**Background**

A toy company sells construction sets through large retail chains, which reopen the price every year. It wants a motorised animal for its next set: a llama that a child of about eight builds from loose pieces and that then walks on four legs. The same pieces should serve for other animals, so they follow the company's building grid. It is a low-priced toy, and cost weighs heavily in every choice.

The maker is a toy moulder. Its toolroom can run in a fit to about 0.02 mm, and every new mould must earn its keep. Factory assembly is by hand, with few people.

**Goals**

- 30,000 sets a year.
- Walks at 20 mm/s or more on a hard floor, and also walks on carpet.
- Forward, stop and reverse, chosen on the animal itself.
- Runs on 3 V from household cells, draws about 1 W while walking, and lasts four hours on one set of cells.
- A child builds it by hand, without tools or glue, and can take it apart again.
- Survives a child holding the legs while it runs. The drive must bear 0.08 N·m at its output.

**Constraints**

- The finished animal is at most 200 mm long, 150 mm wide and 220 mm high, feet and ears included.
- At most 400 g with cells.
- Grid: 10 mm pitch, 20 mm blocks, pegs and holes of 8 mm nominal. Driven axles have a cross section 6 mm across with arms 1.8 mm thick.
- Electric toy safety to IEC 62115: the cells lie behind a cover that needs a tool.
- Cells and switch can be reached without taking the animal apart.
- Used indoors, on floors with dust and fluff.

## Design

**What the walk asks for**

The animal will weigh about 300 g, so 3 N on its feet. Two cases size the drive: a front foot lifting the body on carpet, and a child holding the legs. The second is worse, since a hand can put far more on a leg than any small motor can. Something has to give way before the gears do.

**One crank for two legs**

Each leg could have its own crank, but that adds two more large gears and the wheels to reach them. I let one crank on each flank work both legs. The front leg is fixed to a long side rod and rides on the crank pin. The far end of that rod pushes the top of the rear leg, which swings on a fixed hip. The crank axis and the hip are 60 mm apart, the crank pin and the pin at the rear leg are 60.8 mm apart, and the rear leg is pushed 20 mm above its hip.

With a crank of 7.5 mm the rear leg swings through 45 degrees. The front foot sweeps back about 16 mm while it is low and lifts about 15 mm. A crank of 11 mm would step further, but torque grows roughly with the crank, by nearly half, and I have none to spare on carpet. The crank gear does have a second hole at 11 mm. The two cranks stand half a turn apart.

The price of this linkage is that the rear toes travel about 36 mm while the front feet travel 16, so some feet always scrub.

From the middle outward I stack the box to 25 mm, a frame rod to 35, gears from 35.2 to 45.2, the front leg to 55.4 and the side rod to 65.4. That makes 131 mm overall.

**Fitting motor and cells into the back**

Four hours at up to 0.46 A is 1.8 Ah. AAA cells hold too little, so I take two AA cells. If they lay behind the motor, the box would grow to about 129 mm and the animal to 214 mm, over the limit. So the cells lie on either side of the motor.

The box is 50 mm wide, 47.2 inside. A size 130 motor standing on edge needs a channel of 15.2. Two 1 mm walls and two 14.5 mm cells bring that to 46.2. Laid flat, the same motor would need about 51. The box comes out at 90 x 50 x 30 mm, with pegs on all four walls and ten sockets on top, so that it is itself a building block.

**From 12,000 rpm to a walk**

The motor lies lengthwise and the axles run across. A worm turns that corner and gives 24:1 in one step, where spur gears alone would need more stages and still a right-angle pair. Two spur stages, 14:26 and 12:28, bring the box to 104:1. Outside it, a 20-tooth gear drives the 40-tooth crank gear on 30 mm centres, which falls on the grid.

I estimate 0.02 N·m at the output on average and 0.044 at the peak on carpet. At 35% efficiency the motor then gives 0.02 / (104 x 0.35) = 0.55 mN·m on average and 1.2 at the peak. It is rated at 0.7 and stalls at 2.1. Stalled, it puts 0.0021 x 104 x 0.35 = 0.076 N·m on the output.

The worm's lead angle is only 5.3 degrees, so the train hardly runs backwards and a twisted leg would load the teeth directly. I therefore put a slip clutch on the output shaft. A spring presses six ridges on the last gear into a grooved hub, with 3.1 N/mm x 3.7 mm = 11.5 N. The ridges have 30 degree flanks. Without friction they would let go at 13 N x 4.55 mm x tan 30° = 0.034 N·m. With grease and real friction I expect 0.052 to 0.062, above walking and below stall.

One steel hexagon shaft runs through to both sides, so the legs cannot lose step. Two motors would need something else to keep them in phase.

In the train, acetal runs on nylon, because unlike plastics wear each other less. The bearings of the shaft and the seats of both gear pins are formed in the base by the same side slides, so one moulding sets all the centres.

**Joints that a child can undo**

The 111 loose pieces come from 20 moulds. One cube mould serves 11 cubes in two colours, and one pin mould makes 30 anchor pins per animal. Blocks and rods are ABS, stiff and glossy; pins and axles are acetal, which slides and springs. At this volume everything in plastic is injection moulded, which asks for even walls, draft and cored-out middles.

Holes are 7.8 mm, which leaves 1.1 mm beside them in a 10 mm rod. Plain pegs are 7.86 and share the hole's draft, so they grip evenly. That 0.06 mm is only three times what the toolroom can hold, so these moulds must be run in. A long plug with the same grip would be too hard for a child, so long plugs are 0.05 to 0.1 under their hole, and most hold on three low ribs. Running pins are 7.6. Snap ends have ramps on both sides, so they come out again.

The head and neck hang forward of the box. Besides the back, two short rods tie the chest to the box's front pegs. The motor and cells lie behind the front feet, so the centre of gravity falls about 40 mm behind the neck, by estimate, between the front and the rear feet.

**Current, switch and assembly**

No wire leaves the box. Stamped spring contacts touch the cells, and the positive lead passes a resettable fuse that holds 0.9 A and lies on top of the motor. One of 0.5 A could trip on carpet. The larger one also has less resistance, so the motor's stall current and torque are, if anything, above the figures I use here. A slide switch with a centre off sits on a small board whose copper crosses its end tags, so it also reverses the motor. Two plugs join board, cells and motor, and all soldering is done on the bench.

In the factory the works go into the base from above or from the side: motor with worm, gears one at a time with their pins, clutch shaft, output sockets, board, contacts. The case goes on with four screws from below. The lid hooks onto the rear of the base and is held by one captive M2 screw. It opens from the belly, and the switch knob stands out under the tail, so neither needs the animal taken apart.

At home the child fits axles, frame rods and gears first, then the chest ties, back, head and neck, and the legs last.

**Against the brief**

- Size: met. 180 mm long, 131 wide, and about 193 high with a front foot at its lowest.
- Mass: about 300 g by estimate, inside 400; to be weighed.
- Speed: missed on tired cells, to be tested on fresh ones. At the average load the motor runs at 12,000 x (1 − 0.55/2.1) = 8,900 rpm, so the cranks turn 0.71 times a second. Two 16 mm steps a turn give 23 mm/s on fresh cells, less what the scrubbing costs. Tired cells will fall below 20, and no ratio mends that: at 1 V a cell the motor gives at most 838 rad/s x 1.4 mN·m / 4 = 0.29 W, and 20 mm/s takes 7.9 rad/s x 0.02 N·m = 0.16 W at the output, over half of it, which is more than I expect the train to pass on even with a better worm. Either a stronger motor goes in, or the buyer accepts a slower walk on tired cells.
- Carpet: to be tested. I expect 0.47 to 0.55 A there, where a fuse of 0.5 A might trip on a long run. The one of 0.9 A still holds about 0.65 A at 50 °C; whether the motor stays that cool on a long run is part of the test.
- Forward, stop, reverse: met.
- 3 V: met, by two 1.5 V cells in series. About 1 W: missed. I expect 0.36 to 0.46 A on hard floors, which is 1.1 to 1.4 W. The worm must get two starts, which wastes less, and the spur stages must then give 8.7:1 instead of 4.3:1, so that the box stays near 104:1. That is still to be worked out: it takes wheels of some 35 teeth, which in the present 0.6 module stand too high for the sockets above them, so the teeth must be finer and their strength summed again. The worm's lead angle also grows to 10.5 degrees, for which its wheel needs slanted teeth. If the draw stays above 1 W, does the buyer put speed or power first?
- Four hours: to be tested; 1.8 Ah is close to what an AA cell gives at this current, so the new worm has to bring the draw down here too.
- 0.08 N·m: to be tested. By sum the gear teeth bear it; the worst is the 12-tooth pinion, with 9.5 N / (4 x 0.6 x 0.3) = 13 MPa, where acetal yields at about 60 and its teeth are usually allowed some 25 in long running. The crank pin sees 21 N at full lever but more near the dead points, so that and the clutch's slip are to be tested. With weak cells or thin grease the motor may stall before the clutch slips; then only the fuse limits the heat, and on weak cells a stall may draw just 1.3 A x 0.052 / 0.076 = 0.9 A. Cold, the fuse trips surely only at 1.8 A, so even the full 1.3 A may not do it. That is why it lies on the motor, whose heat brings this down: to about 1.3 A at 50 °C, but to 0.9 A only at some 75 °C. Whether it trips in time is to be tested with the legs held, on fresh and on weak cells. If it doesn't, the motor needs a thermal cut-out of its own.
- Built and undone by hand: to be tested. A plain peg should pull out at about 50 N, which is firm for a child; if it proves too firm, the 0.06 mm grip must come down.
- Grid: met, with 10 mm pitch, 20 mm blocks, 7.8 mm holes for the nominal 8, and axles 5.9 mm across with 1.7 mm arms for the nominal 6 and 1.8. The fit with the company's older pieces is to be tried.
- Cell cover needs a tool; cells and switch within reach: met. The rest of IEC 62115 is to be tested.
- Dust and fluff: to be tested. The motor and its gears sit inside the box, but the outer gears and the leg pivots run open. Should fluff clog them, they must get covers, which aren't in the model yet.
- 30,000 a year: suits moulding. Price: not costed; the 30 moulds are the heavy item. That sum, with the hours of handwork, is due before release.

It also rocks onto three feet as it walks. That comes with one crank a side, but it stays open: which feet carry the weight must be worked out through a whole turn, since a front foot that stays down on its way forward drags the animal back. If one does, the legs or the cranks' phase must change.

The model that follows still has the old worm and spur stages. I won't release it until both are changed, the price is summed, it is worked out which feet carry the weight, the stronger motor or the slower walk on tired cells is settled, and either the draw is down to about 1 W or the buyer has chosen between speed and power.

design.py (build123d, millimetres) builds the pieces and their assembly, and ends with product, the parts list, where each made piece names the folder of its shop programs. Its other words: bodies: what moves as one, the first standing still; joins: how the copies of a body hold; joints: a tree, each at 0 in the pose drawn; holds_by: the pair that keeps a setting, or hand, or load; stops: copies that meet at the end of a range; loops: pins that close a linkage; couples: gears, screws, belts and cables; springs: their two ends; cables: drawn only; order: each copy with the way it comes from, and how far; show: about six seconds of the product at work; yearly: how many are made in a year; spec: the ratings, loads, sizes and flows of such a product; turn: leaves its place by turning; drives: what moves each axis; balances: it walks, flies, swims or balances. Part 1 of 2:

FILE: design.py
"""Motorised llama from a children's construction kit: one motor box walks four legs through two four-bar linkages."""

from functools import cache
from math import acos, atan2, cos, degrees, hypot, pi, radians, sin, sqrt, tan

from build123d import *


# ---- The kit's standard faces
PITCH = 10
CUBE = 2 * PITCH
HALF = CUBE / 2
BORE = 7.8  # every socket and rod hole: 8 nominal, less for a wall that fills
MOUTH, MOUTH_DEPTH, MOUTH_FLARE = 8.6, 0.8, 0.1  # takes a pin's collar, head or barb
FLAT_MOUTH_DEPTH = 0.7  # in the flat rod, so that its thin rims fill
SOCKET_DEPTH = 4.8
LAND = 1.8  # the straight part of a hole
LONG_LEAD, LEAD_FLARE = 5, 0.09  # the most of a hole that has draft, and the most by which this widens it, so that a cube's middle bore grips too
GRIP = 0.06  # of a plain peg: about 50 N to pull, and under 0.6% of strain in a rod's eye; the kit's moulds are run in to 0.02
SLIP, RIB_GRIP, GRIP_RIB = 0.1, 0.08, 1.4  # a long plug is SLIP under its hole, and grips on three low ribs with about 30 N
SHAFT_GRIP = 0.04  # on the motor's shaft and the switch's lever
HEXAGON_GRIP = 0.09  # on the output shaft, whose flats stay as drawn bar, h11
PEG, PEG_LENGTH, PEG_BORE = BORE + GRIP, 4.6, 5
PLAY = 0.2  # round running pins, and between layers that move
JOURNAL = BORE - PLAY
LEAD_IN = 0.3
GATE_SUNK = 0.4  # on what runs, the gate lies in a pocket or on a flat, under the running face
DRAFT, ROUND_DRAFT = 0.6, 1  # of flat and of round faces
SLOPE = tan(radians(ROUND_DRAFT))

# ---- Blocks
BLOCK_WALL, BLOCK_EDGE = 1.3, 0.25
STAY, STAY_SUNK, STAY_BEAD = 1, 2, 1.6  # a thin rib with an ejector bead, under each side socket of a cube
TUBE = 10.2  # round a socket
POCKET_WIDTH, POCKET_DEPTH = 6.6, 4.8  # cores out the rib above a side socket
WINDOW = 5  # from a side socket into the middle bore
ROUND_R, ROUND_SOCKET_DEPTH = 25, 6  # the curved face runs from corner to corner
ROUND_CENTRE = -sqrt(ROUND_R**2 / 2 - HALF**2)
WEDGE_LAND = 0.5
EYE, EYE_DISC, EYE_HEIGHT, EYE_FOOT = 12, 1.3, 2.8, 7
EYE_GROOVE, EYE_GROOVE_DEPTH = 1.8, 0.25

# ---- Rods
ROD, FLAT_ROD, ROD_WALL = 10, 5, 1.25
ROD_CORE, ROD_CORE_APEX, ROD_WEB = 3, 1.6, 1.2  # the triangular cores between holes
END_RECESS = 2
END_SOCKET_DEPTH = 8.5
CONNECTOR_PLATE = 1.6

# ---- Pins and axles
COLLAR, COLLAR_LENGTH = 8.45, 1.3
HEAD_HEIGHT = MOUTH_DEPTH - 0.1
JOINT_PIN_SEAT = 9.6
SLIT, SLIT_DEPTH = 1.6, 9.4
BARB, BARB_WIDTH, BARB_LEAD, BARB_BACK = 8.35, 4, 0.35, 0.25  # ramps on both sides, as the kit comes apart again
PIN_FLAT = COLLAR / 2 - GATE_SUNK  # from the axis to the gate's flat on a head or collar
CRANK_HOLE, CRANK_TIP, CRANK_TIP_BORE, CRANK_PIN_FLOOR = 4.5, 8, 1.6, -8.5
CRANK_ROOT, CRANK_SHOULDER, CRANK_RELIEF = 0.4, 6.2, 0.5  # the neck's fillet; the shoulder is stepped back to pass the gear's joint pin
CROSS, CROSS_ARM = 6, 1.8  # the kit's axle section
AXLE_SEAT, AXLE_COLLAR, AXLE_COLLAR_LENGTH = 7, 8.3, 0.8
AXLE_RINGS, AXLE_RING, AXLE_RING_PITCH = 3, 1.6, 2.8  # its journal in the frame rod
FINGER, FINGER_LENGTH, FINGER_BARB, FINGER_BACK, FINGER_RECESS = 1.2, 7, 0.3, 0.2, 0.7  # the axle's two fingers keep the small gear on with about 10 N

# ---- Outer gears
MODULE, SMALL_TEETH, CRANK_TEETH = 1, 20, 40
GEAR_WIDTH, SPUR_WIDTH, BEVEL = 10, 4.5, 3.7  # the teeth fall by BEVEL toward the outer face
BACKLASH = 0.22  # of the module, on each wheel
WEB_Z, WEB = 5, 1.5
RIM_INSIDE, RIM_OUTSIDE = 16.5, 13.5  # radii of the two recesses
GEAR_RIB, CRANK_BOSS = 1.2, 6.7
CRANK, LONG_CRANK = 7.5, 11  # radii of the two crank holes
SMALL_RIM, RIM_GATE, RIM_POCKET = 7.4, 0.6, 2.4  # the small gear's recess; each gate lies so far outside its gear's recess, in a pocket

# ---- Motor box, about its own middle
BOX_L, BOX_W, BOX_H, BOX_CORNER = 90, 50, 30, 1.5
BOX_WALL, RIB = 1.4, 1.2
SEAM = -11
BOTTOM, TOP = -BOX_H / 2, BOX_H / 2
ROOF = TOP - BOX_WALL
OUTPUT_X = -30
SIDE_PEGS, END_PEGS = (-10, 10), (-10, 10)
TOP_SOCKETS = [(-20, 0), (20, 0), (-40, -20), (-40, 20), (40, -20), (40, 20), (0, -20), (20, -20), (-20, 20), (0, 20)]
SCREWS = [(-38.8, -11), (-38.8, 11), (26.5, -13), (26.5, 13)]
SCREW, SCREW_LENGTH, SCREW_PILOT, SCREW_CLEAR, SCREW_BOSS, SCREW_WELL, SCREW_SEAT = 2.2, 6.5, 1.75, 2.5, 4.8, 5, 5.6
CHANNEL, CHANNEL_WALL, CHANNEL_FLOOR = 7.6, 1, -12.2  # half width; holds the motor and the compound gears
BEARING, BEARING_BOSS, BEARING_INNER, BEARING_OUTER = 9.6, 12.6, 17.8, 23.1  # each output bearing is a closed bore in the base, from y to y
SADDLE = 13.6  # the tab outside each bearing, which fills a notch of the case
BASE_FLOOR, BASE_LIP = -13.7, 1.5
UNDERSIDE = -13.5  # of the battery bays
BAY_FRONT, BAY_REAR, BAY_TOP, DECK = -13.8, 42, 2.3, 3.5
BAY_SIDE = 23.45
CELL_D, CELL_LENGTH, CELL_Y, CELL_Z = 14.3, 50.3, 16.1, -5.2  # IEC R6 (AA)
CELL_FRONT = (BAY_FRONT + BAY_REAR - CELL_LENGTH) / 2
CELL_REAR = CELL_FRONT + CELL_LENGTH
CELL_PIP, CELL_FLOAT, CELL_STOP_Y = 1.2, 0.45, 4.2  # ribs stop a knocked cell before it bends a contact for good
PLUS_GUARD, STOP_RAMP = 0.3, 1.5  # the ribs at a plus end stand beyond the free leaf, so that only a cell's pip reaches it
MARK, MARK_DEPTH, MARK_INSET = 5, 0.25, 6.5  # plus and minus, in the roof of each bay
SCOOP_FRONT, SCOOP_TOP = -22.3, -7  # a finger's room before each cell, which bares the lower part of its end
LID_FRONT, LID_FLOOR, LID_RIM, LID_GAP = -23, UNDERSIDE - 0.1, SEAM - 0.1, 0.15
LUG, LUG_TOP, LUG_LEAD = 6, -12.5, 0.5
LID_SCREW, LID_SCREW_LENGTH, LID_SCREW_WAIST, LID_SCREW_WAIST_LENGTH = 2, 5, 1.45, 1.8  # M2, captive; IEC 62115 asks for a tool
LID_SCREW_X, LID_SEAT, LID_HOLE, LID_WELL = -17, -13.3, 1.7, 4.6
LID_BOSS, LID_BOSS_TOP = LID_WELL + 2 * RIB, LID_SEAT + RIB
INSERT, INSERT_LENGTH, INSERT_BOSS, INSERT_BOSS_TOP = 3, 3, 6, -7.8

# ---- Motor, greased gear train and slip clutch
MOTOR_D, MOTOR_FLATS, MOTOR_BODY, MOTOR_CAP, MOTOR_TABS, MOTOR_TAB_R = 20.1, 15.1, 25, 5, 3, 6.6  # size 130
MOTOR_SHAFT, MOTOR_SHAFT_LENGTH, MOTOR_BOSS, MOTOR_BOSS_HEIGHT = 2, 9, 6.1, 1.6
MOTOR_X, MOTOR_Z = -1, CHANNEL_FLOOR + MOTOR_D / 2
MOTOR_RPM, MOTOR_RATED, MOTOR_STALL = 12000, 0.0007, 0.0021  # stalled on two cells, through the fuse
WORM_MODULE, WORM_D, WORM_LENGTH, WORM_GAP, WORM_TEETH = 0.5, 5.4, 9, 2.2, 24
WORM_BORE_DEPTH = MOTOR_SHAFT_LENGTH - WORM_GAP  # blind: the shaft's end stops the worm 0.6 short of the motor's boss
TRAIN_MODULE, TRAIN_DEDENDUM = 0.6, 1.35
PINION_SHIFT, WHEEL_SHIFT = 0.3, -0.15  # together they take up half the bearings' play: the last mesh keeps a contact ratio of 1.3 with all of it pushed apart
PINION_BACKLASH, WHEEL_BACKLASH = 0.1, 0.25
FIRST_PINION, SECOND_WHEEL, SECOND_PINION, OUTPUT_TEETH = 14, 26, 12, 28
WORM_FACE, TRAIN_FACE, OUTPUT_FACE, SECOND_PLANE = 2.4, 2.4, 4, 3.9
GEAR_PIN, GEAR_PIN_LENGTH, GEAR_PLAY, GEAR_HUB, HUB_REACH = 2, 22, 0.12, 5, CHANNEL - PLAY
HUB_GATE, HUB_POCKET = 1.85, 2.4
PIN_POST, PIN_SEAT, PIN_END_ROOM = 5, 1.98, 0.7  # ISO 2338 pins, 0.5 longer or shorter, lie on 2.3 or more of each post
HEXAGON, OUTPUT_HUB, OUTPUT_BORE, OUTPUT_SHAFT_LENGTH, SHAFT_END = 3, 6, 3.56, 33.6, 2.4
OUTPUT_SOCKET, OUTPUT_SOCKET_LENGTH, OUTPUT_SOCKET_SUNK, CROSS_DEPTH = BEARING - 0.15, 14, 0.5, AXLE_SEAT + GATE_SUNK
FLANGE, FLANGE_DEPTH = 11, BOX_W / 2 - BEARING_OUTER - PLAY  # the sockets' heads locate the shaft between the two bearings
FLANGE_ROOM, FLANGE_FLAT = FLANGE + 2 * PLAY, FLANGE / 2 - GATE_SUNK
# The greased clutch slips at 0.052 to 0.062 N m: walking asks up to 0.044, and the motor stalls at 0.076.
DOGS, DOG_INNER, DOG_OUTER, DOG_BASE, DOG_HEIGHT, DOG_FLANK, DOG_PLATE = 6, 3.6, 5.5, 2.6, 0.6, 30, 1.9
SPRING_WIRE, SPRING_D, SPRING_FREE, SPRING_TURNS, SPRING_SEAT = 0.7, 6, 12, 7, 1  # 3.1 N/mm: 11.5 N as fitted, 13 N on the crests
CLIP_Z, CLIP_D, CLIP, CLIP_GROOVE, CLIP_GROOVE_WIDTH = 9.3, 6, 0.6, 2.3, 0.65  # DIN 6799, 2.3
RATIO = WORM_TEETH * SECOND_WHEEL / FIRST_PINION * OUTPUT_TEETH / SECOND_PINION
SECOND_X = OUTPUT_X + TRAIN_MODULE * (SECOND_PINION + OUTPUT_TEETH) / 2
FIRST_Z = MOTOR_Z + (WORM_D + WORM_MODULE * WORM_TEETH) / 2
FIRST_X = SECOND_X + sqrt((TRAIN_MODULE * (FIRST_PINION + SECOND_WHEEL) / 2) ** 2 - FIRST_Z**2)
GEAR_PINS = [(FIRST_X, FIRST_Z), (SECOND_X, 0)]

# ---- Switch board and contacts
SWITCH_L, SWITCH_W, SWITCH_H, SWITCH_TRAVEL = 13, 6.6, 3.5, 2  # the usual two-pole frame, longer by a third position
SWITCH_TAGS, SWITCH_ROW, SWITCH_TAG = (-4, 0, 4), 1.65, 3.2
LEVER, LEVER_X, LEVER_Y = 4, 2, 1.5
SWITCH_X, SWITCH_Z = 38.1, CHANNEL_FLOOR + SWITCH_W / 2
SLIDER_L, SLIDER_W, SLIDER_PLATE, SLIDER_GAP, KNOB_L, KNOB_W, KNOB_HEIGHT = 10, 5.4, 1.5, 0.15, 4.4, 3.8, 4
BOARD, BOARD_W, BOARD_H, BOARD_CORNER, TAG_HOLE = 1.2, 14.9, 15, 0.5, 1.2  # it stands across the channel; its origin is the switch's middle
BOARD_X = SWITCH_X - BOARD
HEADERS, HEADER_Y = (-3.6, 3.6), 5.5  # supply and motor, with their mouths up
HEADER_W, HEADER_H, HEADER_BACK, HEADER_FRONT, HEADER_WALL = 5.9, 4.8, 1.35, 6.25, 0.5  # JST S2B-PH-K, from its row of pins
HEADER_PITCH, HEADER_PIN, HEADER_TAIL, HEADER_HOLE = 2, 0.5, 3.4, 0.75
PLUG_W, PLUG_H, PLUG_DEPTH, PLUG_HEAD, PLUG_KEY = 5.8, 4.5, 5, 1.85, 1  # JST PHR-2
STRIP, LEAF, BEND_R = 0.3, 5, 1.2
LEAF_BEND, LEAF_FREE, TIP_BEND, LEAF_TIP, LEAF_PRELOAD = 100, 4, 40, 2.2, 0.6  # each leaf is bent LEAF_FREE degrees further than it is drawn
LEAF_REACH = LEAF_PRELOAD + (DECK - CELL_Z) * tan(radians(LEAF_FREE))  # a pair of leaves gives 2.4 on a usual cell, with 4.7 N, and 1.3 on the shortest
CELL_SHIFT = LEAF_REACH + PLUS_GUARD - CELL_PIP  # its shoulder lies on the ribs at the plus end
STUD, STUD_HOLE, STUD_HEIGHT, STUD_POST, POST_NIP = 2, 2.1, 1.6, 4.8, 0.1  # the case's roof springs by the nip, so that no contact rocks
CONTACT_FOOT, CONTACT_STUD = 13.5, 6.5  # from the cell's end; the foot springs with the leaf as far as its post
BRIDGE_BAR, BRIDGE_STUD, BRIDGE_STUD_Y = 4.6, 5, 10.5
STUDS = [(x, s * y) for x, y in ((CELL_FRONT + CONTACT_STUD, CELL_Y), (CELL_REAR - BRIDGE_STUD, BRIDGE_STUD_Y)) for s in (-1, 1)]
FUSE_D, FUSE_H, FUSE_PITCH, FUSE_WIRE, FUSE_INSET, FUSE_LEAD = 7.4, 3.1, 5.1, 0.5, 0.9, 14.5
FUSE_X, FUSE_Y, FUSE_LIFT = 1.5, -1.5, MOTOR_Z + MOTOR_D / 2 - DECK  # it lies on the motor, whose heat helps to trip it

# ---- The animal: x from the back of the neck toward the tail, z from the level of the axles
LEFT, RIGHT = -1, 1
SIDES = (LEFT, RIGHT)
BOX_X = 70
OUTPUT_AT, HIP_AT = BOX_X + OUTPUT_X, 70
CRANK_AT = OUTPUT_AT - MODULE * (SMALL_TEETH + CRANK_TEETH) / 2
FRAME_FACE = BOX_W / 2 + ROD
GEAR_Y = FRAME_FACE + PLAY  # inner faces of the layers
LEG_Y = GEAR_Y + GEAR_WIDTH + PLAY
SIDE_ROD_Y = LEG_Y + ROD
COUPLER, ROCKER = (6 * PITCH, PITCH), CUBE  # crank pin to side rod pin, in the leg's own frame; hip to side rod pin
CRANK_ANGLE = {LEFT: 22, RIGHT: 202}
SPINE_Z = TOP + HALF
NECK_X, SNOUT_X, NOSE_X = -HALF, -HALF - CUBE, -HALF - 2 * CUBE
JAW_Z, EYE_Z = 4 * CUBE, 5 * CUBE

MIN_Z = (Align.CENTER, Align.CENTER, Align.MIN)
MAX_Z = (Align.CENTER, Align.CENTER, Align.MAX)
FORE, AFT, UP, DOWN = (-1, 0, 0), (1, 0, 0), (0, 0, 1), (0, 0, -1)


# ---- Features that many pieces share


def pad(x0, x1, y0, y1, z0, z1, taper=DRAFT, mode=Mode.ADD):
    """A rectangular pad or pocket that has its sizes at z0 and narrows toward z1 (widens, with a negative taper)."""
    grow = 2 * abs(z1 - z0) * tan(radians(-taper)) if taper < 0 else 0
    start, end = (z1, z0) if taper < 0 else (z0, z1)
    with BuildSketch(Plane.XY.offset(start), mode=Mode.PRIVATE) as outline:
        with Locations(((x0 + x1) / 2, (y0 + y1) / 2)):
            Rectangle(abs(x1 - x0) + grow, abs(y1 - y0) + grow)
    extrude(outline.sketch, abs(end - start), dir=(0, 0, 1 if end > start else -1), taper=abs(taper), mode=mode)


def post(d, z0, z1, taper=ROUND_DRAFT, at=((0, 0),), mode=Mode.ADD):
    """Round posts or cored holes, d across at z0, that narrow toward z1 (widen, with a negative taper)."""
    radii = [d / 2, d / 2 - abs(z1 - z0) * tan(radians(taper))][:: 1 if z1 > z0 else -1]
    with Locations(*[(x, y, min(z0, z1)) for x, y in at]):
        Cone(*radii, abs(z1 - z0), align=MIN_Z, mode=mode)


def turned(*points):
    """A solid of revolution about z through (diameter, z) points."""
    with BuildPart(mode=Mode.PRIVATE) as solid:
        with BuildSketch(Plane.XZ):
            Polygon(*[(d / 2, z) for d, z in points], align=None)
        revolve(axis=Axis.Z)
    return solid.part


def hole_wall(depth, mouth=MOUTH_DEPTH):
    """(diameter, z) from a standard hole's mouth at z = 0 down to the end of its land."""
    lead = min(depth - LAND - mouth, LONG_LEAD)
    return [(MOUTH + MOUTH_FLARE, 0), (MOUTH, -mouth), (BORE + min(2 * SLOPE * lead, LEAD_FLARE), -mouth), (BORE, -mouth - lead), (BORE, -depth)]


@cache
def socket(depth=SOCKET_DEPTH):
    """The room of a standard socket under a face at z = 0, cored on to depth."""
    cored = [(BORE - 2 * SLOPE * (depth - SOCKET_DEPTH), -depth)] if depth > SOCKET_DEPTH else []
    return turned((0, 0), *hole_wall(SOCKET_DEPTH), *cored, (0, -depth))


@cache
def through_hole(length):
    """The room of a standard hole with a mouth at each end, centred on z = 0."""
    wall, waist = hole_wall(length / 2)[:-1], []
    if length == FLAT_ROD:  # too thin for a land: its two leads meet
        wall, waist = hole_wall(SOCKET_DEPTH, FLAT_MOUTH_DEPTH)[:-2], [(BORE + 2 * SLOPE * (SOCKET_DEPTH - LAND - length / 2), 0)]
    end = [(0, length / 2), *[(d, z + length / 2) for d, z in wall]]
    return turned(*end, *waist, *[(d, -z) for d, z in reversed(end)])


def pin_hole(d, z0, z1, lead=LEAD_IN):
    """A cored hole that is d across on a land in its middle, and has draft and a lead-in toward both ends."""
    middle, wide = (z0 + z1) / 2, d + 2 * SLOPE * ((z1 - z0) / 2 - LAND - lead)
    return turned((0, z0), (wide + 2 * lead, z0), (wide, z0 + lead), (d, middle - LAND), (d, middle + LAND), (wide, z1 - lead), (wide + 2 * lead, z1), (0, z1))


def lead_in(section, size, z, inward):
    """Chamfers the mouth at z of a hole of section(size); inward is 1 or -1 along z."""
    loft([Pos(Z=z) * section(size + 2 * LEAD_IN), Pos(Z=z + inward * LEAD_IN) * section(size)], ruled=True, mode=Mode.SUBTRACT)


def gate_pocket(d, x, z):
    """Sinks a gate under the running face at z."""
    with Locations((x, 0, z)):
        Cylinder(d / 2, 2 * GATE_SUNK, mode=Mode.SUBTRACT)


def gate_flat(x, z0, z1):
    """A flat for the gate on the rim of a head or collar."""
    with Locations((x, 0, z0)):
        Box(ROD, ROD, z1 - z0, align=(Align.MIN, Align.CENTER, Align.MIN), mode=Mode.SUBTRACT)


def grip_ribs(hole, root, tip):
    """Three ribs along a plug for this hole, from z = root down; they fall away just before its tip."""
    crest = hole + RIB_GRIP
    with BuildPart(mode=Mode.PRIVATE) as ribs:
        add(turned((crest - 0.7, root), (crest, root), (crest, tip + 0.5), (crest - 0.7, tip + 0.2)))
        with BuildSketch(Plane.XY.offset(root)):
            with PolarLocations((hole - SLIP) / 2, 3, 60):
                RegularPolygon(GRIP_RIB / 2, 4)
        extrude(amount=tip - root, mode=Mode.INTERSECT)
    return ribs.part


@cache
def peg():
    """A standard hollow peg standing on z = 0; it has the socket's draft, so that it grips evenly."""
    lead = SOCKET_DEPTH - LAND
    return turned((PEG_BORE, 0), (PEG + 2 * SLOPE * lead, 0), (PEG, lead), (PEG, PEG_LENGTH - LEAD_IN), (PEG - 2 * LEAD_IN, PEG_LENGTH), (PEG_BORE + 2 * SLOPE * PEG_LENGTH, PEG_LENGTH))


def face(origin, normal):
    return Location(Plane(origin, z_dir=normal))


def cross_section(extra=0.0):
    with BuildSketch(mode=Mode.PRIVATE) as section:
        Rectangle(CROSS + extra, CROSS_ARM + extra)
        Rectangle(CROSS_ARM + extra, CROSS + extra)
    return section.sketch


def hex_section(across):
    with BuildSketch(mode=Mode.PRIVATE) as section:
        RegularPolygon(across / 2, 6, major_radius=False)
    return section.sketch


def gear_outline(module, teeth, shift=0.0, backlash=BACKLASH, dedendum=1.25):
    """Involute teeth of 20 degrees, the first on +x."""
    pressure, pitch = radians(20), module * teeth / 2
    base, root, tip = pitch * cos(pressure), pitch + module * (shift - dedendum), pitch + module * (shift + 1)
    involute = lambda a: tan(a) - a
    thickness = module * (pi / 2 + 2 * shift * tan(pressure) - backlash)
    half = lambda r: thickness / (2 * pitch) + involute(pressure) - involute(acos(min(base / r, 1)))
    flank, step = (root, (root + tip) / 2, tip), 2 * pi / teeth
    spot = lambda r, a: (r * cos(a), r * sin(a))
    edges = []
    for a in (k * step for k in range(teeth)):
        rising, falling = [spot(r, a - half(r)) for r in flank], [spot(r, a + half(r)) for r in reversed(flank)]
        edges += [Edge.make_three_point_arc(*rising), Edge.make_line(rising[-1], falling[0]),
                  Edge.make_three_point_arc(*falling), Edge.make_line(falling[-1], spot(root, a + step - half(root)))]
    return Face(Wire(edges))


# ---- Blocks: each is centred in its 20 mm cell, open toward -z, where its peg is

SIDE_FACES = [face((x * HALF, y * HALF, 0), (x, y, 0)) for x, y in ((1, 0), (0, 1), (-1, 0), (0, -1))]


def socket_rib(x0, x1):
    """The rib that carries a side socket along x: round below, and running up to the roof."""
    with BuildPart(mode=Mode.PRIVATE) as rib:
        with BuildSketch(Plane.YZ.offset(x0)):
            Circle(ROD / 2)
            Rectangle(CUBE, CUBE, align=(Align.CENTER, Align.MAX), mode=Mode.INTERSECT)
        extrude(amount=x1 - x0)
        pad(x0, x1, -ROD / 2, ROD / 2, 0, HALF - BLOCK_WALL / 2, -DRAFT)
    return rib.part


def cube_body(bore, window):
    """A side socket leads on into the middle bore through a window that starts at this diameter."""
    inner = HALF - BLOCK_WALL
    with BuildPart(mode=Mode.PRIVATE) as stay:
        pad(TUBE / 2 - 0.3, inner + 0.3, -STAY / 2, STAY / 2, STAY_SUNK - HALF, 0, -DRAFT)
        post(STAY_BEAD, STAY_SUNK - HALF, 0, -ROUND_DRAFT, [((TUBE / 2 + inner) / 2, 0)])
    with BuildPart(mode=Mode.PRIVATE) as cube:
        Box(CUBE, CUBE, CUBE)
        fillet(cube.edges().filter_by(lambda e: e.center().Z > -HALF + 1), BLOCK_EDGE)
        pad(-inner, inner, -inner, inner, -HALF, inner, mode=Mode.SUBTRACT)
        post(TUBE, -HALF, inner, -ROUND_DRAFT)
        with PolarLocations(0, 2, angular_range=180):
            add(socket_rib(-inner - 0.3, inner + 0.3))
        with PolarLocations(0, 4):
            add(stay.part)
        with BuildSketch(Plane.XY.offset(HALF)):
            Rectangle(2 * inner, POCKET_WIDTH)
            Rectangle(POCKET_WIDTH, 2 * inner)
            Circle(TUBE / 2, mode=Mode.SUBTRACT)
        extrude(amount=-POCKET_DEPTH, taper=DRAFT, mode=Mode.SUBTRACT)
        add(bore, mode=Mode.SUBTRACT)
        with Locations(*SIDE_FACES):
            add(turned((0, 0), *hole_wall(SOCKET_DEPTH), (window, -SOCKET_DEPTH - 0.2), (WINDOW - 0.2, 2.6 - HALF), (0, 2.6 - HALF)), mode=Mode.SUBTRACT)
    return cube.part


@cache
def make_peg_cube():
    with BuildPart() as cube:
        add(cube_body(Pos(Z=HALF) * socket(CUBE - BLOCK_WALL), BORE - 0.4))
        post(PEG_BORE, -HALF, 2 * BLOCK_WALL - HALF, mode=Mode.SUBTRACT)
        with Locations(face((0, 0, -HALF), DOWN)):
            add(peg())
    return cube.part


@cache
def make_six_hole_cube():
    with BuildPart() as cube:
        add(cube_body(through_hole(CUBE), WINDOW))
    return cube.part


def block_form(rounded, inset=0.0):
    """A rounded block or a wedge that stands on z = -10 with its upright face at x = -10, less a wall of inset."""
    with BuildPart(mode=Mode.PRIVATE) as form:
        with BuildSketch(Plane.XZ):
            if rounded:
                with Locations((ROUND_CENTRE, ROUND_CENTRE)):
                    Circle(ROUND_R - inset)
            else:
                with Locations((-HALF, -HALF)):
                    RegularPolygon(CUBE + WEDGE_LAND - inset * sqrt(2), 4)
            Rectangle(CUBE, CUBE, mode=Mode.INTERSECT)
        extrude(amount=CUBE, both=True)
        with BuildSketch(Plane.YZ.offset(-HALF)):
            with Locations((0, -HALF)):
                Trapezoid(CUBE - 2 * inset, CUBE + 1, 90 - DRAFT, align=(Align.CENTER, Align.MIN))
        extrude(amount=2 * CUBE, mode=Mode.INTERSECT)
        if inset:
            pad(-HALF + inset, CUBE, -CUBE, CUBE, -HALF, HALF, mode=Mode.INTERSECT)
    return form.part


def shaped_block(rounded, depth):
    with BuildPart(mode=Mode.PRIVATE) as room:
        add(block_form(rounded, BLOCK_WALL))
        post(BORE + 0.3, -HALF, HALF, -ROUND_DRAFT, mode=Mode.SUBTRACT)
        add(socket_rib(-HALF, -HALF + depth + BLOCK_WALL), mode=Mode.SUBTRACT)
        post(PEG_BORE, -HALF, HALF)
        add(block_form(rounded, BLOCK_WALL), mode=Mode.INTERSECT)
    with BuildPart(mode=Mode.PRIVATE) as block:
        add(block_form(rounded))
        fillet(block.edges().filter_by(lambda e: e.center().Z > -HALF + 1 and (rounded or abs(e.center().Y) > 1)), BLOCK_EDGE)
        add(room.part, mode=Mode.SUBTRACT)
        with Locations(SIDE_FACES[2]):
            add(socket(depth), mode=Mode.SUBTRACT)
        with Locations(face((0, 0, -HALF), DOWN)):
            add(peg())
    return block.part


@cache
def make_round_block():
    with BuildPart() as pocket:
        with BuildSketch(Plane.YZ.offset(-HALF)):
            Rectangle(POCKET_WIDTH, HALF - BLOCK_WALL - 0.1, align=(Align.CENTER, Align.MIN))
            Circle(TUBE / 2, mode=Mode.SUBTRACT)
        extrude(amount=POCKET_DEPTH, taper=DRAFT)
        with Locations((ROUND_CENTRE, 0, ROUND_CENTRE)):
            Cylinder(ROUND_R - BLOCK_WALL + 0.1, CUBE, rotation=(90, 0, 0), mode=Mode.INTERSECT)
    with BuildPart() as block:
        add(shaped_block(True, ROUND_SOCKET_DEPTH))
        add(pocket.part, mode=Mode.SUBTRACT)
    return block.part


@cache
def make_wedge_block():
    with BuildPart() as block:
        add(shaped_block(False, SOCKET_DEPTH))
    return block.part


@cache
def make_eye():
    """A button on two feet, so that the kit's lever gets under it; its peg points to -z."""
    with BuildPart() as eye:
        post(EYE, EYE_HEIGHT, 0)
        with Locations(*[(0, s * (EYE + EYE_FOOT) / 2, 0) for s in SIDES]):
            Box(2 * EYE, EYE, EYE_HEIGHT - EYE_DISC, align=MIN_Z, mode=Mode.SUBTRACT)
        with Locations(*[(s * EYE / 2, 0, 0) for s in SIDES]):
            Box(2 * EYE_GROOVE_DEPTH, EYE_GROOVE, EYE_HEIGHT - EYE_DISC, align=MIN_Z, mode=Mode.SUBTRACT)
        Cylinder(BORE / 2 + 0.25, EYE_HEIGHT, align=MIN_Z)
        post(PEG_BORE, 0, EYE_HEIGHT - EYE_DISC, mode=Mode.SUBTRACT)
        with Locations(face((0, 0, 0), DOWN)):
            add(peg())
    return eye.part


# ---- Rods: centred, lying along x, holes along z


def rod_body(holes, length, thickness, rounded):
    with BuildPart(mode=Mode.PRIVATE) as rod:
        with BuildSketch(Plane.XY.offset(-thickness / 2)):
            SlotOverall(length, ROD) if rounded else Rectangle(length, ROD)
        extrude(amount=thickness, taper=ROUND_DRAFT if rounded else DRAFT)
        with GridLocations(PITCH, 0, holes, 1):
            add(through_hole(thickness), mode=Mode.SUBTRACT)
        if holes > 1:
            for side in (Plane.XY, Plane.XY.rotated((180, 0, 0))):
                with BuildSketch(side.offset(thickness / 2)):
                    with GridLocations(PITCH, 0, holes - 1, 1):
                        with PolarLocations(0, 2):
                            Polygon((0, ROD_CORE_APEX), (ROD_CORE / 2, ROD / 2 - ROD_WALL), (-ROD_CORE / 2, ROD / 2 - ROD_WALL), align=None)
                extrude(amount=-(thickness - ROD_WEB) / 2, taper=DRAFT, mode=Mode.SUBTRACT)
    return rod.part


def rod_ends(length):
    return [face((s * length / 2, 0, 0), (s, 0, 0)) for s in SIDES]


@cache
def make_nine_hole_rod():
    return rod_body(9, 9 * PITCH, ROD, rounded=False)


@cache
def make_seven_hole_rod():
    return rod_body(7, 7 * PITCH, ROD, rounded=True)


@cache
def make_flat_rod():
    return rod_body(7, 7 * PITCH, FLAT_ROD, rounded=True)


@cache
def make_three_hole_rod():
    return rod_body(3, 3 * PITCH, ROD, rounded=True)


@cache
def make_hock_rod():
    """Square ends, each with a round recess that bares the wall of the first hole."""
    with BuildPart() as recesses:
        with Locations(*rod_ends(3 * PITCH)):
            Cylinder(BORE / 2, END_RECESS, align=MAX_Z)
        with GridLocations(2 * PITCH, 0, 2, 1):
            Cylinder(ROD / 2 - 0.05, ROD, mode=Mode.SUBTRACT)
    with BuildPart() as rod:
        add(rod_body(3, 3 * PITCH, ROD, rounded=False))
        add(recesses.part, mode=Mode.SUBTRACT)
    return rod.part


def cross_rod(holes):
    """The first and last hole give way to a socket in each end, whose tube lies in a channel of both faces."""
    length, inner = (holes + 2) * PITCH, ROD / 2 - ROD_WALL
    with BuildPart(mode=Mode.PRIVATE) as channels:
        for s in SIDES:
            for z in (-ROD / 2, ROD / 2):
                pad(s * (holes * PITCH / 2 - ROD_CORE), s * (length / 2 - ROD_WALL), -inner, inner, z, z * 0.6)
        with GridLocations(PITCH, 0, holes, 1):
            Cylinder(ROD / 2 + 0.1, ROD, mode=Mode.SUBTRACT)
        Cylinder(ROD / 2 - 0.05, length, rotation=(0, 90, 0), mode=Mode.SUBTRACT)
    with BuildPart(mode=Mode.PRIVATE) as rod:
        add(rod_body(holes, length, ROD, rounded=False))
        add(channels.part, mode=Mode.SUBTRACT)
        with Locations(*rod_ends(length)):
            add(socket(END_SOCKET_DEPTH), mode=Mode.SUBTRACT)
    return rod.part


@cache
def make_shank_rod():
    return cross_rod(1)


@cache
def make_back_rod():
    return cross_rod(3)


@cache
def make_connector():
    """Two pegs below the plate, one above it."""
    with BuildPart() as connector:
        with BuildSketch():
            SlotOverall(2 * PITCH, ROD)
        extrude(amount=CONNECTOR_PLATE, taper=ROUND_DRAFT)
        with Locations(face((0, 0, CONNECTOR_PLATE), UP), *[face((s * PITCH / 2, 0, 0), DOWN) for s in SIDES]):
            add(peg())
    return connector.part


# ---- Pins: along z


@cache
def make_anchor_pin():
    """Two pegs back to back, with a collar that lies in the mouths of both holes."""
    with BuildPart() as pin:
        with Locations(face((0, 0, 0), UP), face((0, 0, 0), DOWN)):
            add(peg())
        add(turned((PEG_BORE + 1, -HEAD_HEIGHT), (COLLAR, -HEAD_HEIGHT), (COLLAR, HEAD_HEIGHT), (PEG_BORE + 1, HEAD_HEIGHT)))
    return pin.part


@cache
def make_joint_pin():
    """Pressed into a hole under z = 0; above it a journal whose split end snaps behind a rod or gear, and stays within its mouth."""
    crest = ROD + PLAY - MOUTH_DEPTH + BARB_BACK
    tip, plug, collar = crest + BARB_LEAD, BORE - SLIP, COLLAR_LENGTH - MOUTH_DEPTH
    with BuildPart() as pin:
        add(turned((PEG_BORE, 0), (PEG_BORE + 0.3, -JOINT_PIN_SEAT), (plug - 2 * LEAD_IN, -JOINT_PIN_SEAT), (plug, LEAD_IN - JOINT_PIN_SEAT), (plug, -MOUTH_DEPTH),
                   (COLLAR, -MOUTH_DEPTH), (COLLAR, collar), (JOURNAL, collar), (JOURNAL, tip), (PEG_BORE + 0.3, tip)))
        gate_flat(PIN_FLAT + 0.05, -MOUTH_DEPTH, collar)
        add(grip_ribs(BORE, -MOUTH_DEPTH, -JOINT_PIN_SEAT))
        with BuildPart():
            add(turned((JOURNAL - 1, crest - BARB_BACK), (JOURNAL + 0.1, crest - BARB_BACK), (BARB, crest), (JOURNAL + 0.1, tip), (JOURNAL - 1, tip)))
            Box(CUBE, BARB_WIDTH, 2 * CUBE, mode=Mode.INTERSECT)
        with BuildSketch(Plane.XZ):
            with Locations((0, tip)):
                SlotOverall(2 * SLIT_DEPTH, SLIT, rotation=90)
        extrude(amount=ROD, both=True, mode=Mode.SUBTRACT)
    return pin.part


@cache
def make_hip_pin():
    """Head on z = 0, a journal through the thigh, and an end that is pressed into the frame rod until it meets the box."""
    rod, pilot = CUBE + PLAY, BORE - SLIP / 2
    length, band = rod + ROD, rod + ROD / 2 + LAND
    with BuildPart() as pin:
        add(turned((PEG_BORE - 0.2, -length / 2), (PEG_BORE + 0.3, 0), (COLLAR, 0), (COLLAR, -HEAD_HEIGHT), (JOURNAL, -HEAD_HEIGHT), (JOURNAL, -rod - MOUTH_DEPTH), (PEG, -rod - MOUTH_DEPTH - LEAD_IN),
                   (PEG, -band), (pilot, -band - LEAD_IN), (pilot, LEAD_IN - length), (pilot - 2 * LEAD_IN, -length), (PEG_BORE + 0.3, -length)))
        gate_flat(PIN_FLAT, -HEAD_HEIGHT, 0)
    return pin.part


@cache
def make_crank_pin():
    """Head on z = 0, a journal through the leg rod, and a thin end that is pressed into the gear up to its shoulder.
    A foot that is forced sideways lays the leg against the gear's face and draws the pin out, to be pushed in again."""
    shoulder, neck = ROD + PLAY, CRANK_HOLE - SLIP / 2
    end = shoulder + CRANK_TIP
    with BuildPart() as pin:
        add(turned((PEG_BORE, 0), (COLLAR, 0), (COLLAR, -HEAD_HEIGHT), (JOURNAL, -HEAD_HEIGHT), (JOURNAL, CRANK_RELIEF - shoulder), (CRANK_SHOULDER, CRANK_RELIEF - shoulder),
                   (CRANK_SHOULDER, -shoulder), (neck, -shoulder), (neck, LEAD_IN - end), (neck - 2 * LEAD_IN, -end),
                   (CRANK_TIP_BORE + 0.3, -end), (CRANK_TIP_BORE, CRANK_PIN_FLOOR), (PEG_BORE - 0.3, CRANK_PIN_FLOOR)))
        fillet(pin.edges().filter_by(GeomType.CIRCLE).filter_by_position(Axis.Z, -shoulder - 0.01, -shoulder + 0.01).sort_by(SortBy.RADIUS)[0], CRANK_ROOT)
        add(grip_ribs(CRANK_HOLE, -shoulder - 2 * CRANK_ROOT, -end))
        gate_flat(PIN_FLAT, -HEAD_HEIGHT, 0)
    return pin.part


@cache
def make_axle():
    """Its collar is caught between the output socket and the frame rod, in which three rings run; two fingers at the outer end snap into the small gear."""
    length, collar, flank = AXLE_SEAT + ROD + PLAY + GEAR_WIDTH, AXLE_SEAT - OUTPUT_SOCKET_SUNK, (CROSS - SLIP) / 2
    crest, room = length - BARB_LEAD, flank - FINGER - CROSS_ARM / 2
    with BuildPart() as axle:
        extrude(cross_section(-SLIP), length)
        chamfer(axle.edges().group_by(Axis.Z)[0], LEAD_IN)
        with Locations((0, 0, collar)):
            Cylinder(AXLE_COLLAR / 2, AXLE_COLLAR_LENGTH, align=MIN_Z)
        with Locations(*[(0, 0, AXLE_SEAT + ROD - k * AXLE_RING_PITCH) for k in range(AXLE_RINGS)]):
            add(turned((0, 0), (JOURNAL - 2 * LEAD_IN, 0), (JOURNAL, -LEAD_IN), (JOURNAL, -AXLE_RING), (0, -AXLE_RING)))
        with BuildSketch(Plane.XZ):
            Polygon((flank - FINGER, crest - FINGER_BACK), (flank, crest - FINGER_BACK), (CROSS / 2 + FINGER_BARB, crest), (flank, length), (flank - FINGER, length), align=None)
            mirror(about=Plane.YZ)
        extrude(amount=(CROSS_ARM - SLIP) / 2, both=True)
        with BuildSketch(Plane.XZ):
            with Locations(*[(s * (CROSS_ARM + room) / 2, length) for s in SIDES]):
                SlotOverall(2 * FINGER_LENGTH, room, rotation=90)
        extrude(amount=CROSS_ARM, both=True, mode=Mode.SUBTRACT)
    return axle.part


# ---- Outer gears: the flat inner face on z = 0


def bevelled_teeth(teeth):
    outline = gear_outline(MODULE, teeth)
    tip = MODULE * (teeth / 2 + 1)
    narrow = Pos(Z=GEAR_WIDTH) * outline.scale(1 - BEVEL / tip * sqrt(teeth / CRANK_TEETH), about=(0, 0, 0))
    with BuildPart(mode=Mode.PRIVATE) as wheel:
        extrude(outline, SPUR_WIDTH, dir=UP)
        loft([Pos(Z=SPUR_WIDTH) * outline, narrow], ruled=True)
    return wheel.part


@cache
def make_crank_gear():
    cranks, peg_holes = [(CRANK, 0), (-LONG_CRANK, 0)], [(0, s * PITCH) for s in SIDES]
    with BuildPart() as gear:
        add(bevelled_teeth(CRANK_TEETH))
        post(2 * RIM_INSIDE, 0, WEB_Z, 8, mode=Mode.SUBTRACT)
        post(2 * RIM_OUTSIDE, GEAR_WIDTH, WEB_Z + WEB, mode=Mode.SUBTRACT)
        for z0, z1 in ((0, WEB_Z), (GEAR_WIDTH, WEB_Z)):
            post(TUBE, z0, z1, -ROUND_DRAFT, [(0, 0), *peg_holes])
            post(CRANK_BOSS, z0, z1, -ROUND_DRAFT, cranks)
        with BuildPart(mode=Mode.PRIVATE) as rib:
            pad(-RIM_INSIDE - 0.5, RIM_INSIDE + 0.5, -GEAR_RIB / 2, GEAR_RIB / 2, 0, WEB_Z, -DRAFT)
        with PolarLocations(0, 2, 45, 180):
            add(rib.part)
        with Locations(*[(x, y, GEAR_WIDTH / 2) for x, y in [(0, 0), *peg_holes]]):
            add(through_hole(GEAR_WIDTH), mode=Mode.SUBTRACT)
        with Locations(*cranks):
            add(pin_hole(CRANK_HOLE, 0, GEAR_WIDTH, CRANK_ROOT), mode=Mode.SUBTRACT)
        gate_pocket(RIM_POCKET, RIM_INSIDE + RIM_GATE / 2, 0)
    return gear.part


@cache
def make_small_gear():
    with BuildPart() as gear:
        add(bevelled_teeth(SMALL_TEETH))
        add(turned((BORE, 0), (BORE + 0.2, WEB_Z + WEB), (BORE + 4, WEB_Z + WEB), (2 * SMALL_RIM, 0)), mode=Mode.SUBTRACT)
        gate_pocket(RIM_POCKET, SMALL_RIM + RIM_GATE / 4, 0)
        extrude(cross_section(), GEAR_WIDTH, mode=Mode.SUBTRACT)
        post(CROSS + 4 * FINGER_BARB, GEAR_WIDTH, GEAR_WIDTH - FINGER_RECESS, mode=Mode.SUBTRACT)
    return gear.part


# ---- Motor box

BOX_PEGS = [face((x, s * BOX_W / 2, 0), (0, s, 0)) for x in SIDE_PEGS for s in SIDES] + [face((s * BOX_L / 2, y, 0), (s, 0, 0)) for y in END_PEGS for s in SIDES]
KNOB_NOTCH = KNOB_L / 2 + SWITCH_TRAVEL + 2 * PLAY


def box_tray(inset, z0, z1, x0=-BOX_L, x1=BOX_L, mode=Mode.ADD):
    """The box's outline less inset, cut off at x0 and x1, narrowing from z0 to z1."""
    with BuildSketch(Plane.XY.offset(z0), mode=Mode.PRIVATE) as outline:
        RectangleRounded(BOX_L - 2 * inset, BOX_W - 2 * inset, max(BOX_CORNER - inset, 0.6))
        with Locations(((x0 + x1) / 2, 0)):
            Rectangle(x1 - x0, 2 * BOX_W, mode=Mode.INTERSECT)
    extrude(outline.sketch, abs(z1 - z0), dir=UP if z1 > z0 else DOWN, taper=DRAFT, mode=mode)


def guide(x0, x1, y0, y1, top):
    """A rib that rises from the channel's floor, with a lead-in round its top."""
    with BuildPart(mode=Mode.PRIVATE) as rib:
        pad(x0, x1, y0, y1, CHANNEL_FLOOR, top)
        chamfer(rib.edges().group_by(Axis.Z)[-1], LEAD_IN)
    add(rib.part)


@cache
def make_case():
    with BuildPart() as case:
        with BuildSketch(Plane.XY.offset(SEAM)):
            RectangleRounded(BOX_L, BOX_W, BOX_CORNER)
        extrude(amount=TOP - SEAM)
        chamfer(case.edges().group_by(Axis.Z)[-1], LEAD_IN)
        box_tray(BOX_WALL, SEAM, ROOF, mode=Mode.SUBTRACT)
        post(BORE + 1.8, TOP - SOCKET_DEPTH - 1.1, ROOF, -ROUND_DRAFT, TOP_SOCKETS)
        post(SCREW_BOSS, SCREW_SEAT + RIB, ROOF, -ROUND_DRAFT, SCREWS)
        post(SCREW_PILOT + 0.06, SCREW_SEAT + RIB, ROOF, ROUND_DRAFT, SCREWS, Mode.SUBTRACT)
        post(SCREW_PILOT + 2 * LEAD_IN, SCREW_SEAT + RIB, SCREW_SEAT + RIB + LEAD_IN, 45, SCREWS, Mode.SUBTRACT)
        post(STUD_POST, DECK + STRIP - POST_NIP, ROOF, -ROUND_DRAFT, STUDS)  # hold the contacts down
        post(STUD + 0.5, DECK + STRIP - POST_NIP, ROOF, ROUND_DRAFT, STUDS, Mode.SUBTRACT)
        with Locations(*[(x, y, TOP) for x, y in TOP_SOCKETS]):
            add(socket(), mode=Mode.SUBTRACT)
        for x, z in GEAR_PINS:  # keep the gear pins from walking out
            for s in SIDES:
                pad(x - RIB / 2, x + RIB / 2, s * (GEAR_PIN_LENGTH / 2 + PIN_END_ROOM), s * (CELL_Y - STUD_POST / 2 + 0.6), z - GEAR_PIN / 2, ROOF, -DRAFT)
        for x in (MOTOR_X + 9.5, MOTOR_X + 13.5):  # hold the motor down, behind the fuse
            pad(x, x + 1, -4, 4, MOTOR_Z + MOTOR_D / 2, ROOF, -DRAFT)
        pad(BOARD_X, SWITCH_X, -RIB, RIB, CHANNEL_FLOOR + BOARD_H, ROOF, -DRAFT)  # holds the switch board down
        with Locations(*BOX_PEGS):
            add(peg())
        with Locations((OUTPUT_X, 0, 0)):
            Cylinder(FLANGE_ROOM / 2, BOX_W + 1, rotation=(90, 0, 0), mode=Mode.SUBTRACT)
        pad(OUTPUT_X - SADDLE / 2 - LID_GAP, OUTPUT_X + SADDLE / 2 + LID_GAP, -BOX_W, BOX_W, SEAM, 0, mode=Mode.SUBTRACT)
        pad(BAY_REAR, BOX_L, -KNOB_NOTCH, KNOB_NOTCH, SEAM, SWITCH_Z + KNOB_W / 2 + 2 * PLAY, mode=Mode.SUBTRACT)
    return case.part


def cell_stop(end, inward, reach, y):
    """A rib on a bay's end wall that stands reach beyond the cell's end, with a ramp for the cell to come in on."""
    with BuildPart(mode=Mode.PRIVATE) as rib:
        pad(end - inward * (CELL_FRONT - BAY_FRONT + 0.5), end + inward * reach, y - RIB / 2, y + RIB / 2, BAY_TOP, SCOOP_TOP)
        chamfer(rib.edges().group_by(Axis.Z)[0].sort_by(Axis.X)[-1 if inward > 0 else 0], STOP_RAMP)
    return rib.part


@cache
def underside_rooms():
    """All that is cored from below: the bays with their scoops and marks, open toward the case's walls; the screws' wells; the pockets under the bearings."""
    with BuildPart(mode=Mode.PRIVATE) as rooms:
        for s in SIDES:
            y = s * CELL_Y
            pad(BAY_FRONT, BAY_REAR, s * (CHANNEL + CHANNEL_WALL), s * BOX_W, UNDERSIDE, BAY_TOP)
            pad(SCOOP_FRONT, BAY_FRONT + 1, s * (CHANNEL + CHANNEL_WALL), s * BOX_W, UNDERSIDE, SCOOP_TOP)
            for end, inward, plus in ((CELL_FRONT, 1, s == LEFT), (CELL_REAR, -1, s == RIGHT)):
                for side in SIDES:
                    add(cell_stop(end, inward, LEAF_REACH + PLUS_GUARD if plus else -CELL_SHIFT - CELL_FLOAT, y + side * CELL_STOP_Y), mode=Mode.SUBTRACT)
                with Locations((end + inward * MARK_INSET, y, BAY_TOP)):
                    with PolarLocations(0, 2 if plus else 1, angular_range=180):
                        Box(RIB, MARK, MARK_DEPTH, align=MIN_Z)
            pad(OUTPUT_X - BEARING / 2, OUTPUT_X + BEARING / 2, s * (BEARING_INNER + BOX_WALL), s * (BOX_W / 2 - BOX_WALL - 0.1), BOTTOM, -FLANGE_ROOM / 2 - RIB)
        post(SCREW_WELL, SCREW_SEAT, BOTTOM, -ROUND_DRAFT, SCREWS)
        with Locations((LID_SCREW_X, 0)):
            recess = LID_BOSS + 3 * PLAY
            add(turned((0, UNDERSIDE), (recess + PLAY, UNDERSIDE), (recess, LID_BOSS_TOP), (INSERT + 2 * LEAD_IN, LID_BOSS_TOP), (INSERT, LID_BOSS_TOP + LEAD_IN), (INSERT, INSERT_BOSS_TOP), (0, INSERT_BOSS_TOP)))
    return rooms.part


@cache
def axle_bores(side):
    """What one side core forms: an output bearing and the seats of both gear pins, so that one moulding sets all the centres."""
    out, seat = BOX_W, GEAR_PIN_LENGTH / 2
    with BuildPart(mode=Mode.PRIVATE) as bores:
        with Locations(face((OUTPUT_X, 0, 0), (0, side, 0))):
            add(turned((0, BEARING_INNER), (BEARING, BEARING_INNER), (BEARING, BEARING_OUTER - LEAD_IN), (BEARING + 2 * LEAD_IN, BEARING_OUTER), (FLANGE_ROOM, BEARING_OUTER), (FLANGE_ROOM, out), (0, out)))
        with Locations(*[face((x, 0, z), (0, side, 0)) for x, z in GEAR_PINS]):
            add(turned((0, CHANNEL), (PIN_SEAT, CHANNEL), (PIN_SEAT, seat - LEAD_IN), (PIN_SEAT + 2 * LEAD_IN, seat), (PIN_SEAT + 2 * LEAD_IN, out), (0, out)))
    return bores.part


def bearing_boss(side):
    with BuildPart(mode=Mode.PRIVATE) as boss:
        with BuildSketch(Plane.XZ) as outline:
            with Locations((OUTPUT_X, BASE_FLOOR)):
                Trapezoid(BEARING_BOSS, BEARING_BOSS / 2 - BASE_FLOOR, 90 - DRAFT, align=(Align.CENTER, Align.MIN))
            fillet(outline.vertices().group_by(Axis.Y)[-1], BEARING / 2)
        extrude(amount=BOX_W, both=True)
        pad(OUTPUT_X - CUBE, OUTPUT_X + CUBE, side * BEARING_INNER, side * (BEARING_OUTER + 0.25), BASE_FLOOR, TOP, mode=Mode.INTERSECT)
    with BuildPart(mode=Mode.PRIVATE) as tab:
        pad(OUTPUT_X - SADDLE / 2, OUTPUT_X + SADDLE / 2, side * (BEARING_OUTER - 0.4), side * BOX_W / 2, SEAM, -0.1)
        chamfer(tab.edges().group_by(Axis.Z)[-1].filter_by(Axis.Y), LEAD_IN)
    return [boss.part, tab.part]

def lug(y):
    """The lid's rear wall hangs on two of these."""
    with BuildPart(mode=Mode.PRIVATE) as hook:
        pad(BAY_REAR + RIB / 2, BOX_L / 2, y - LUG / 2, y + LUG / 2, UNDERSIDE, LUG_TOP)
        chamfer(hook.faces().sort_by(Axis.X)[-1].edges().sort_by(Axis.Z)[1:], LUG_LEAD)
    return hook.part


@cache
def make_base():
    front, wall = OUTPUT_X + BEARING_BOSS / 2 - 0.3, CHANNEL + 0.5
    with BuildPart() as deck:
        pad(BAY_FRONT - BOX_WALL, BAY_REAR + BOX_WALL, -BAY_SIDE, BAY_SIDE, UNDERSIDE, DECK)
        chamfer(deck.edges().group_by(Axis.Z)[-1], LEAD_IN)
    with BuildPart() as base:
        box_tray(0, SEAM, BOTTOM, x1=LID_FRONT)
        box_tray(BOX_WALL + LID_GAP, SEAM, SEAM + BASE_LIP, x1=LID_FRONT)
        chamfer(base.edges().group_by(Axis.Z)[-1], LEAD_IN)
        box_tray(BOX_WALL + LID_GAP + 1, SEAM + BASE_LIP, BASE_FLOOR, mode=Mode.SUBTRACT)
        add(deck.part)
        pad(front, BAY_FRONT, PLAY - BAY_SIDE, BAY_SIDE - PLAY, UNDERSIDE, SCOOP_TOP + RIB)  # roofs the scoops
        pad(front, LID_FRONT, PLAY - BAY_SIDE, BAY_SIDE - PLAY, BASE_FLOOR, UNDERSIDE, 0)
        for s in SIDES:
            add(bearing_boss(s))
            add(lug(s * CELL_Y))
            pad(FIRST_X - PIN_POST / 2, FIRST_X + PIN_POST / 2, s * CHANNEL, s * GEAR_PIN_LENGTH / 2, FIRST_Z + PIN_POST / 2, DECK, -DRAFT)
            pad(SECOND_X - PIN_POST / 2, BAY_FRONT - 1, s * CHANNEL, s * GEAR_PIN_LENGTH / 2, PIN_POST / 2, SCOOP_TOP + RIB, -DRAFT)
        post(SCREW_WELL + 2 * RIB, SCREW_SEAT + RIB, BASE_FLOOR, -ROUND_DRAFT, SCREWS[:2])
        post(SCREW_WELL + 2 * RIB, SCREW_SEAT + RIB, DECK, -ROUND_DRAFT, SCREWS[2:])
        with Locations(*[(x, y, DECK) for x, y in STUDS]):
            add(turned((0, 0), (STUD, 0), (STUD - 0.04, STUD_HEIGHT - 2 * LEAD_IN), (STUD - 2 * LEAD_IN, STUD_HEIGHT), (0, STUD_HEIGHT)))
        pad(front - 1, BAY_REAR - 0.1, -CHANNEL, CHANNEL, CHANNEL_FLOOR, TOP, -DRAFT, Mode.SUBTRACT)
        pad(MOTOR_X, BAY_REAR - 1, -CHANNEL, CHANNEL, DECK - 0.8, DECK, -45, Mode.SUBTRACT)  # leads the motor in
        post(LID_BOSS + 3 * PLAY + 2 * RIB, LID_BOSS_TOP + RIB, CHANNEL_FLOOR, -ROUND_DRAFT, [(LID_SCREW_X, 0)])
        post(INSERT_BOSS, INSERT_BOSS_TOP, CHANNEL_FLOOR, -ROUND_DRAFT, [(LID_SCREW_X, 0)])
        add([underside_rooms(), axle_bores(LEFT), axle_bores(RIGHT)], mode=Mode.SUBTRACT)
        with Locations(*SCREWS):
            Cylinder(SCREW_CLEAR / 2, BOX_H, mode=Mode.SUBTRACT)
        guide(MOTOR_X - BOX_WALL - 0.05, MOTOR_X - 0.05, -wall, wall, MOTOR_Z + 2)  # carries the motor's boss
        with BuildSketch(Plane.YZ.offset(MOTOR_X)):
            with Locations((0, MOTOR_Z + 2)):
                SlotCenterToCenter(4, MOTOR_BOSS + 0.1, rotation=90)
                RegularPolygon(MOTOR_BOSS / 2 + 2 * LEAD_IN, 4)
        extrude(amount=-2 * RIB, mode=Mode.SUBTRACT)
        for s in SIDES:
            behind = MOTOR_X + MOTOR_BODY + 0.05
            guide(behind, behind + BOX_WALL, s * 5, s * wall, 0)  # behind the motor
            for x in (BOARD_X - BOX_WALL - 0.05, SWITCH_X + 0.05):  # the switch board's slot
                guide(x, x + BOX_WALL, s * (SWITCH_L / 2 + 0.15), s * (wall + 0.2), 0)
            for x0, x1 in ((BAY_FRONT + 0.4, CELL_FRONT + LEAF_REACH + 0.3), (CELL_REAR - LEAF_REACH - 0.3, BAY_REAR - 0.4)):  # the contacts hang through
                pad(x0, x1, s * CELL_Y - LEAF / 2 - PLAY, s * CELL_Y + LEAF / 2 + PLAY, BAY_TOP, DECK, -DRAFT, Mode.SUBTRACT)
        pad(BAY_REAR - 1, BOX_L / 2, PLAY - CHANNEL, CHANNEL - PLAY, SWITCH_Z - SLIDER_W / 2 - 0.1, DECK, -DRAFT, Mode.SUBTRACT)  # the slider's track, and room for the headers
    return base.part


@cache
def make_lid():
    """Its rear wall hooks over the base's two lugs, its front swings up, and a screw holds it; the screw's thread is turned through the narrow hole once, and stays captive."""
    screw = [(LID_SCREW_X, 0)]
    with BuildPart() as lid:
        box_tray(0, LID_RIM, BOTTOM, x0=LID_FRONT + LID_GAP)
        box_tray(BOX_WALL - 0.1, LID_RIM, LID_FLOOR, mode=Mode.SUBTRACT)
        for y in (-CELL_Y, CELL_Y):
            pad(SCOOP_FRONT + 1, CELL_REAR - 3, y - RIB / 2, y + RIB / 2, LID_FLOOR, LUG_TOP)  # the cell lies on this
        with Locations(*[(BOX_L / 2, s * CELL_Y, LID_FLOOR) for s in SIDES]):
            Box(2 * BOX_WALL + 0.4, LUG + 2 * PLAY, LUG_TOP - LID_FLOOR + 0.1, align=MIN_Z, mode=Mode.SUBTRACT)
        post(LID_BOSS, LID_BOSS_TOP, LID_FLOOR, -ROUND_DRAFT, screw)
        post(LID_WELL, LID_SEAT, BOTTOM, -ROUND_DRAFT, screw, Mode.SUBTRACT)
        with Locations(*screw):
            Cylinder(LID_HOLE / 2, BOX_H, mode=Mode.SUBTRACT)
    return lid.part


def lever_section(extra=0.0):
    with BuildSketch(mode=Mode.PRIVATE) as section:
        Rectangle(LEVER_X + extra, LEVER_Y + extra)
    return section.sketch


@cache
def make_slider():
    """Pressed on until the lever meets the floor of its hole, which leaves the plate clear of the switch's frame."""
    with BuildPart() as slider:
        pad(-SLIDER_L / 2, SLIDER_L / 2, -SLIDER_W / 2, SLIDER_W / 2, 0, SLIDER_PLATE)
        pad(-KNOB_L / 2, KNOB_L / 2, -KNOB_W / 2, KNOB_W / 2, SLIDER_PLATE, SLIDER_PLATE + KNOB_HEIGHT)
        fillet(slider.edges().group_by(Axis.Z)[-1], 0.6)
        extrude(lever_section(-SHAFT_GRIP), LEVER - SLIDER_GAP, mode=Mode.SUBTRACT)
        lead_in(lever_section, -SHAFT_GRIP, 0, 1)
    return slider.part


@cache
def make_switch_board():
    """The bare board: its copper crosses the switch's end tags, and joins them and the middle tags to the two headers."""
    with BuildPart() as board:
        with BuildSketch():
            with Locations((0, (BOARD_H - SWITCH_W) / 2)):
                RectangleRounded(BOARD_W, BOARD_H, BOARD_CORNER)
            with Locations(*[(x, s * SWITCH_ROW) for x in SWITCH_TAGS for s in SIDES]):
                Circle(TAG_HOLE / 2, mode=Mode.SUBTRACT)
            with Locations(*[(x + s * HEADER_PITCH / 2, HEADER_Y) for x in HEADERS for s in SIDES]):
                Circle(HEADER_HOLE / 2, mode=Mode.SUBTRACT)
        extrude(amount=BOARD)
    return board.part


# ---- Gear train: along z, centred on the channel


@cache
def make_worm():
    """One right-hand start; its groove crosses +x at z = 0."""
    lead, flank = pi * WORM_MODULE, tan(radians(20))
    root, outside = WORM_D / 2 - 1.25 * WORM_MODULE, WORM_D / 2 + 0.95 * WORM_MODULE
    half = lambda r: lead / 4 + 0.06 + (r - WORM_D / 2) * flank
    with BuildPart() as groove:
        with BuildLine():
            path = Helix(lead, lead, WORM_D / 2)
        with BuildSketch(Plane.XZ):
            Polygon((root, -half(root)), (outside + 0.2, -half(outside + 0.2)), (outside + 0.2, half(outside + 0.2)), (root, half(root)), align=None)
        sweep(path=path, is_frenet=True)
    with BuildPart() as worm:
        Cylinder(outside, WORM_LENGTH, rotation=(0, 0, 45), align=MIN_Z)
        chamfer(worm.edges().filter_by(GeomType.CIRCLE), outside - root + 0.05)  # takes the feather edges off the thread's ends
        for k in range(-1, int(WORM_LENGTH / lead) + 2):
            with Locations((0, 0, k * lead)):
                add(groove.part, mode=Mode.SUBTRACT)
        bore = MOTOR_SHAFT - SHAFT_GRIP
        add(turned((0, 0), (bore + 2 * LEAD_IN, 0), (bore, LEAD_IN), (bore, WORM_BORE_DEPTH), (0, WORM_BORE_DEPTH)), mode=Mode.SUBTRACT)
    return worm.part


def teeth(outline, z0, z1):
    extrude(Pos(Z=z0) * outline, z1 - z0, dir=UP)


def pinion_outline(count):
    return gear_outline(TRAIN_MODULE, count, PINION_SHIFT, PINION_BACKLASH, TRAIN_DEDENDUM)


def wheel_outline(count):
    return gear_outline(TRAIN_MODULE, count, WHEEL_SHIFT, WHEEL_BACKLASH, TRAIN_DEDENDUM)


def gear_hub(z0, z1, gate_z):
    post(GEAR_HUB, -HUB_REACH, z0, -ROUND_DRAFT)
    post(GEAR_HUB, HUB_REACH, z1, -ROUND_DRAFT)
    add(pin_hole(GEAR_PIN + GEAR_PLAY, -HUB_REACH, HUB_REACH), mode=Mode.SUBTRACT)
    gate_pocket(HUB_POCKET, HUB_GATE, gate_z)
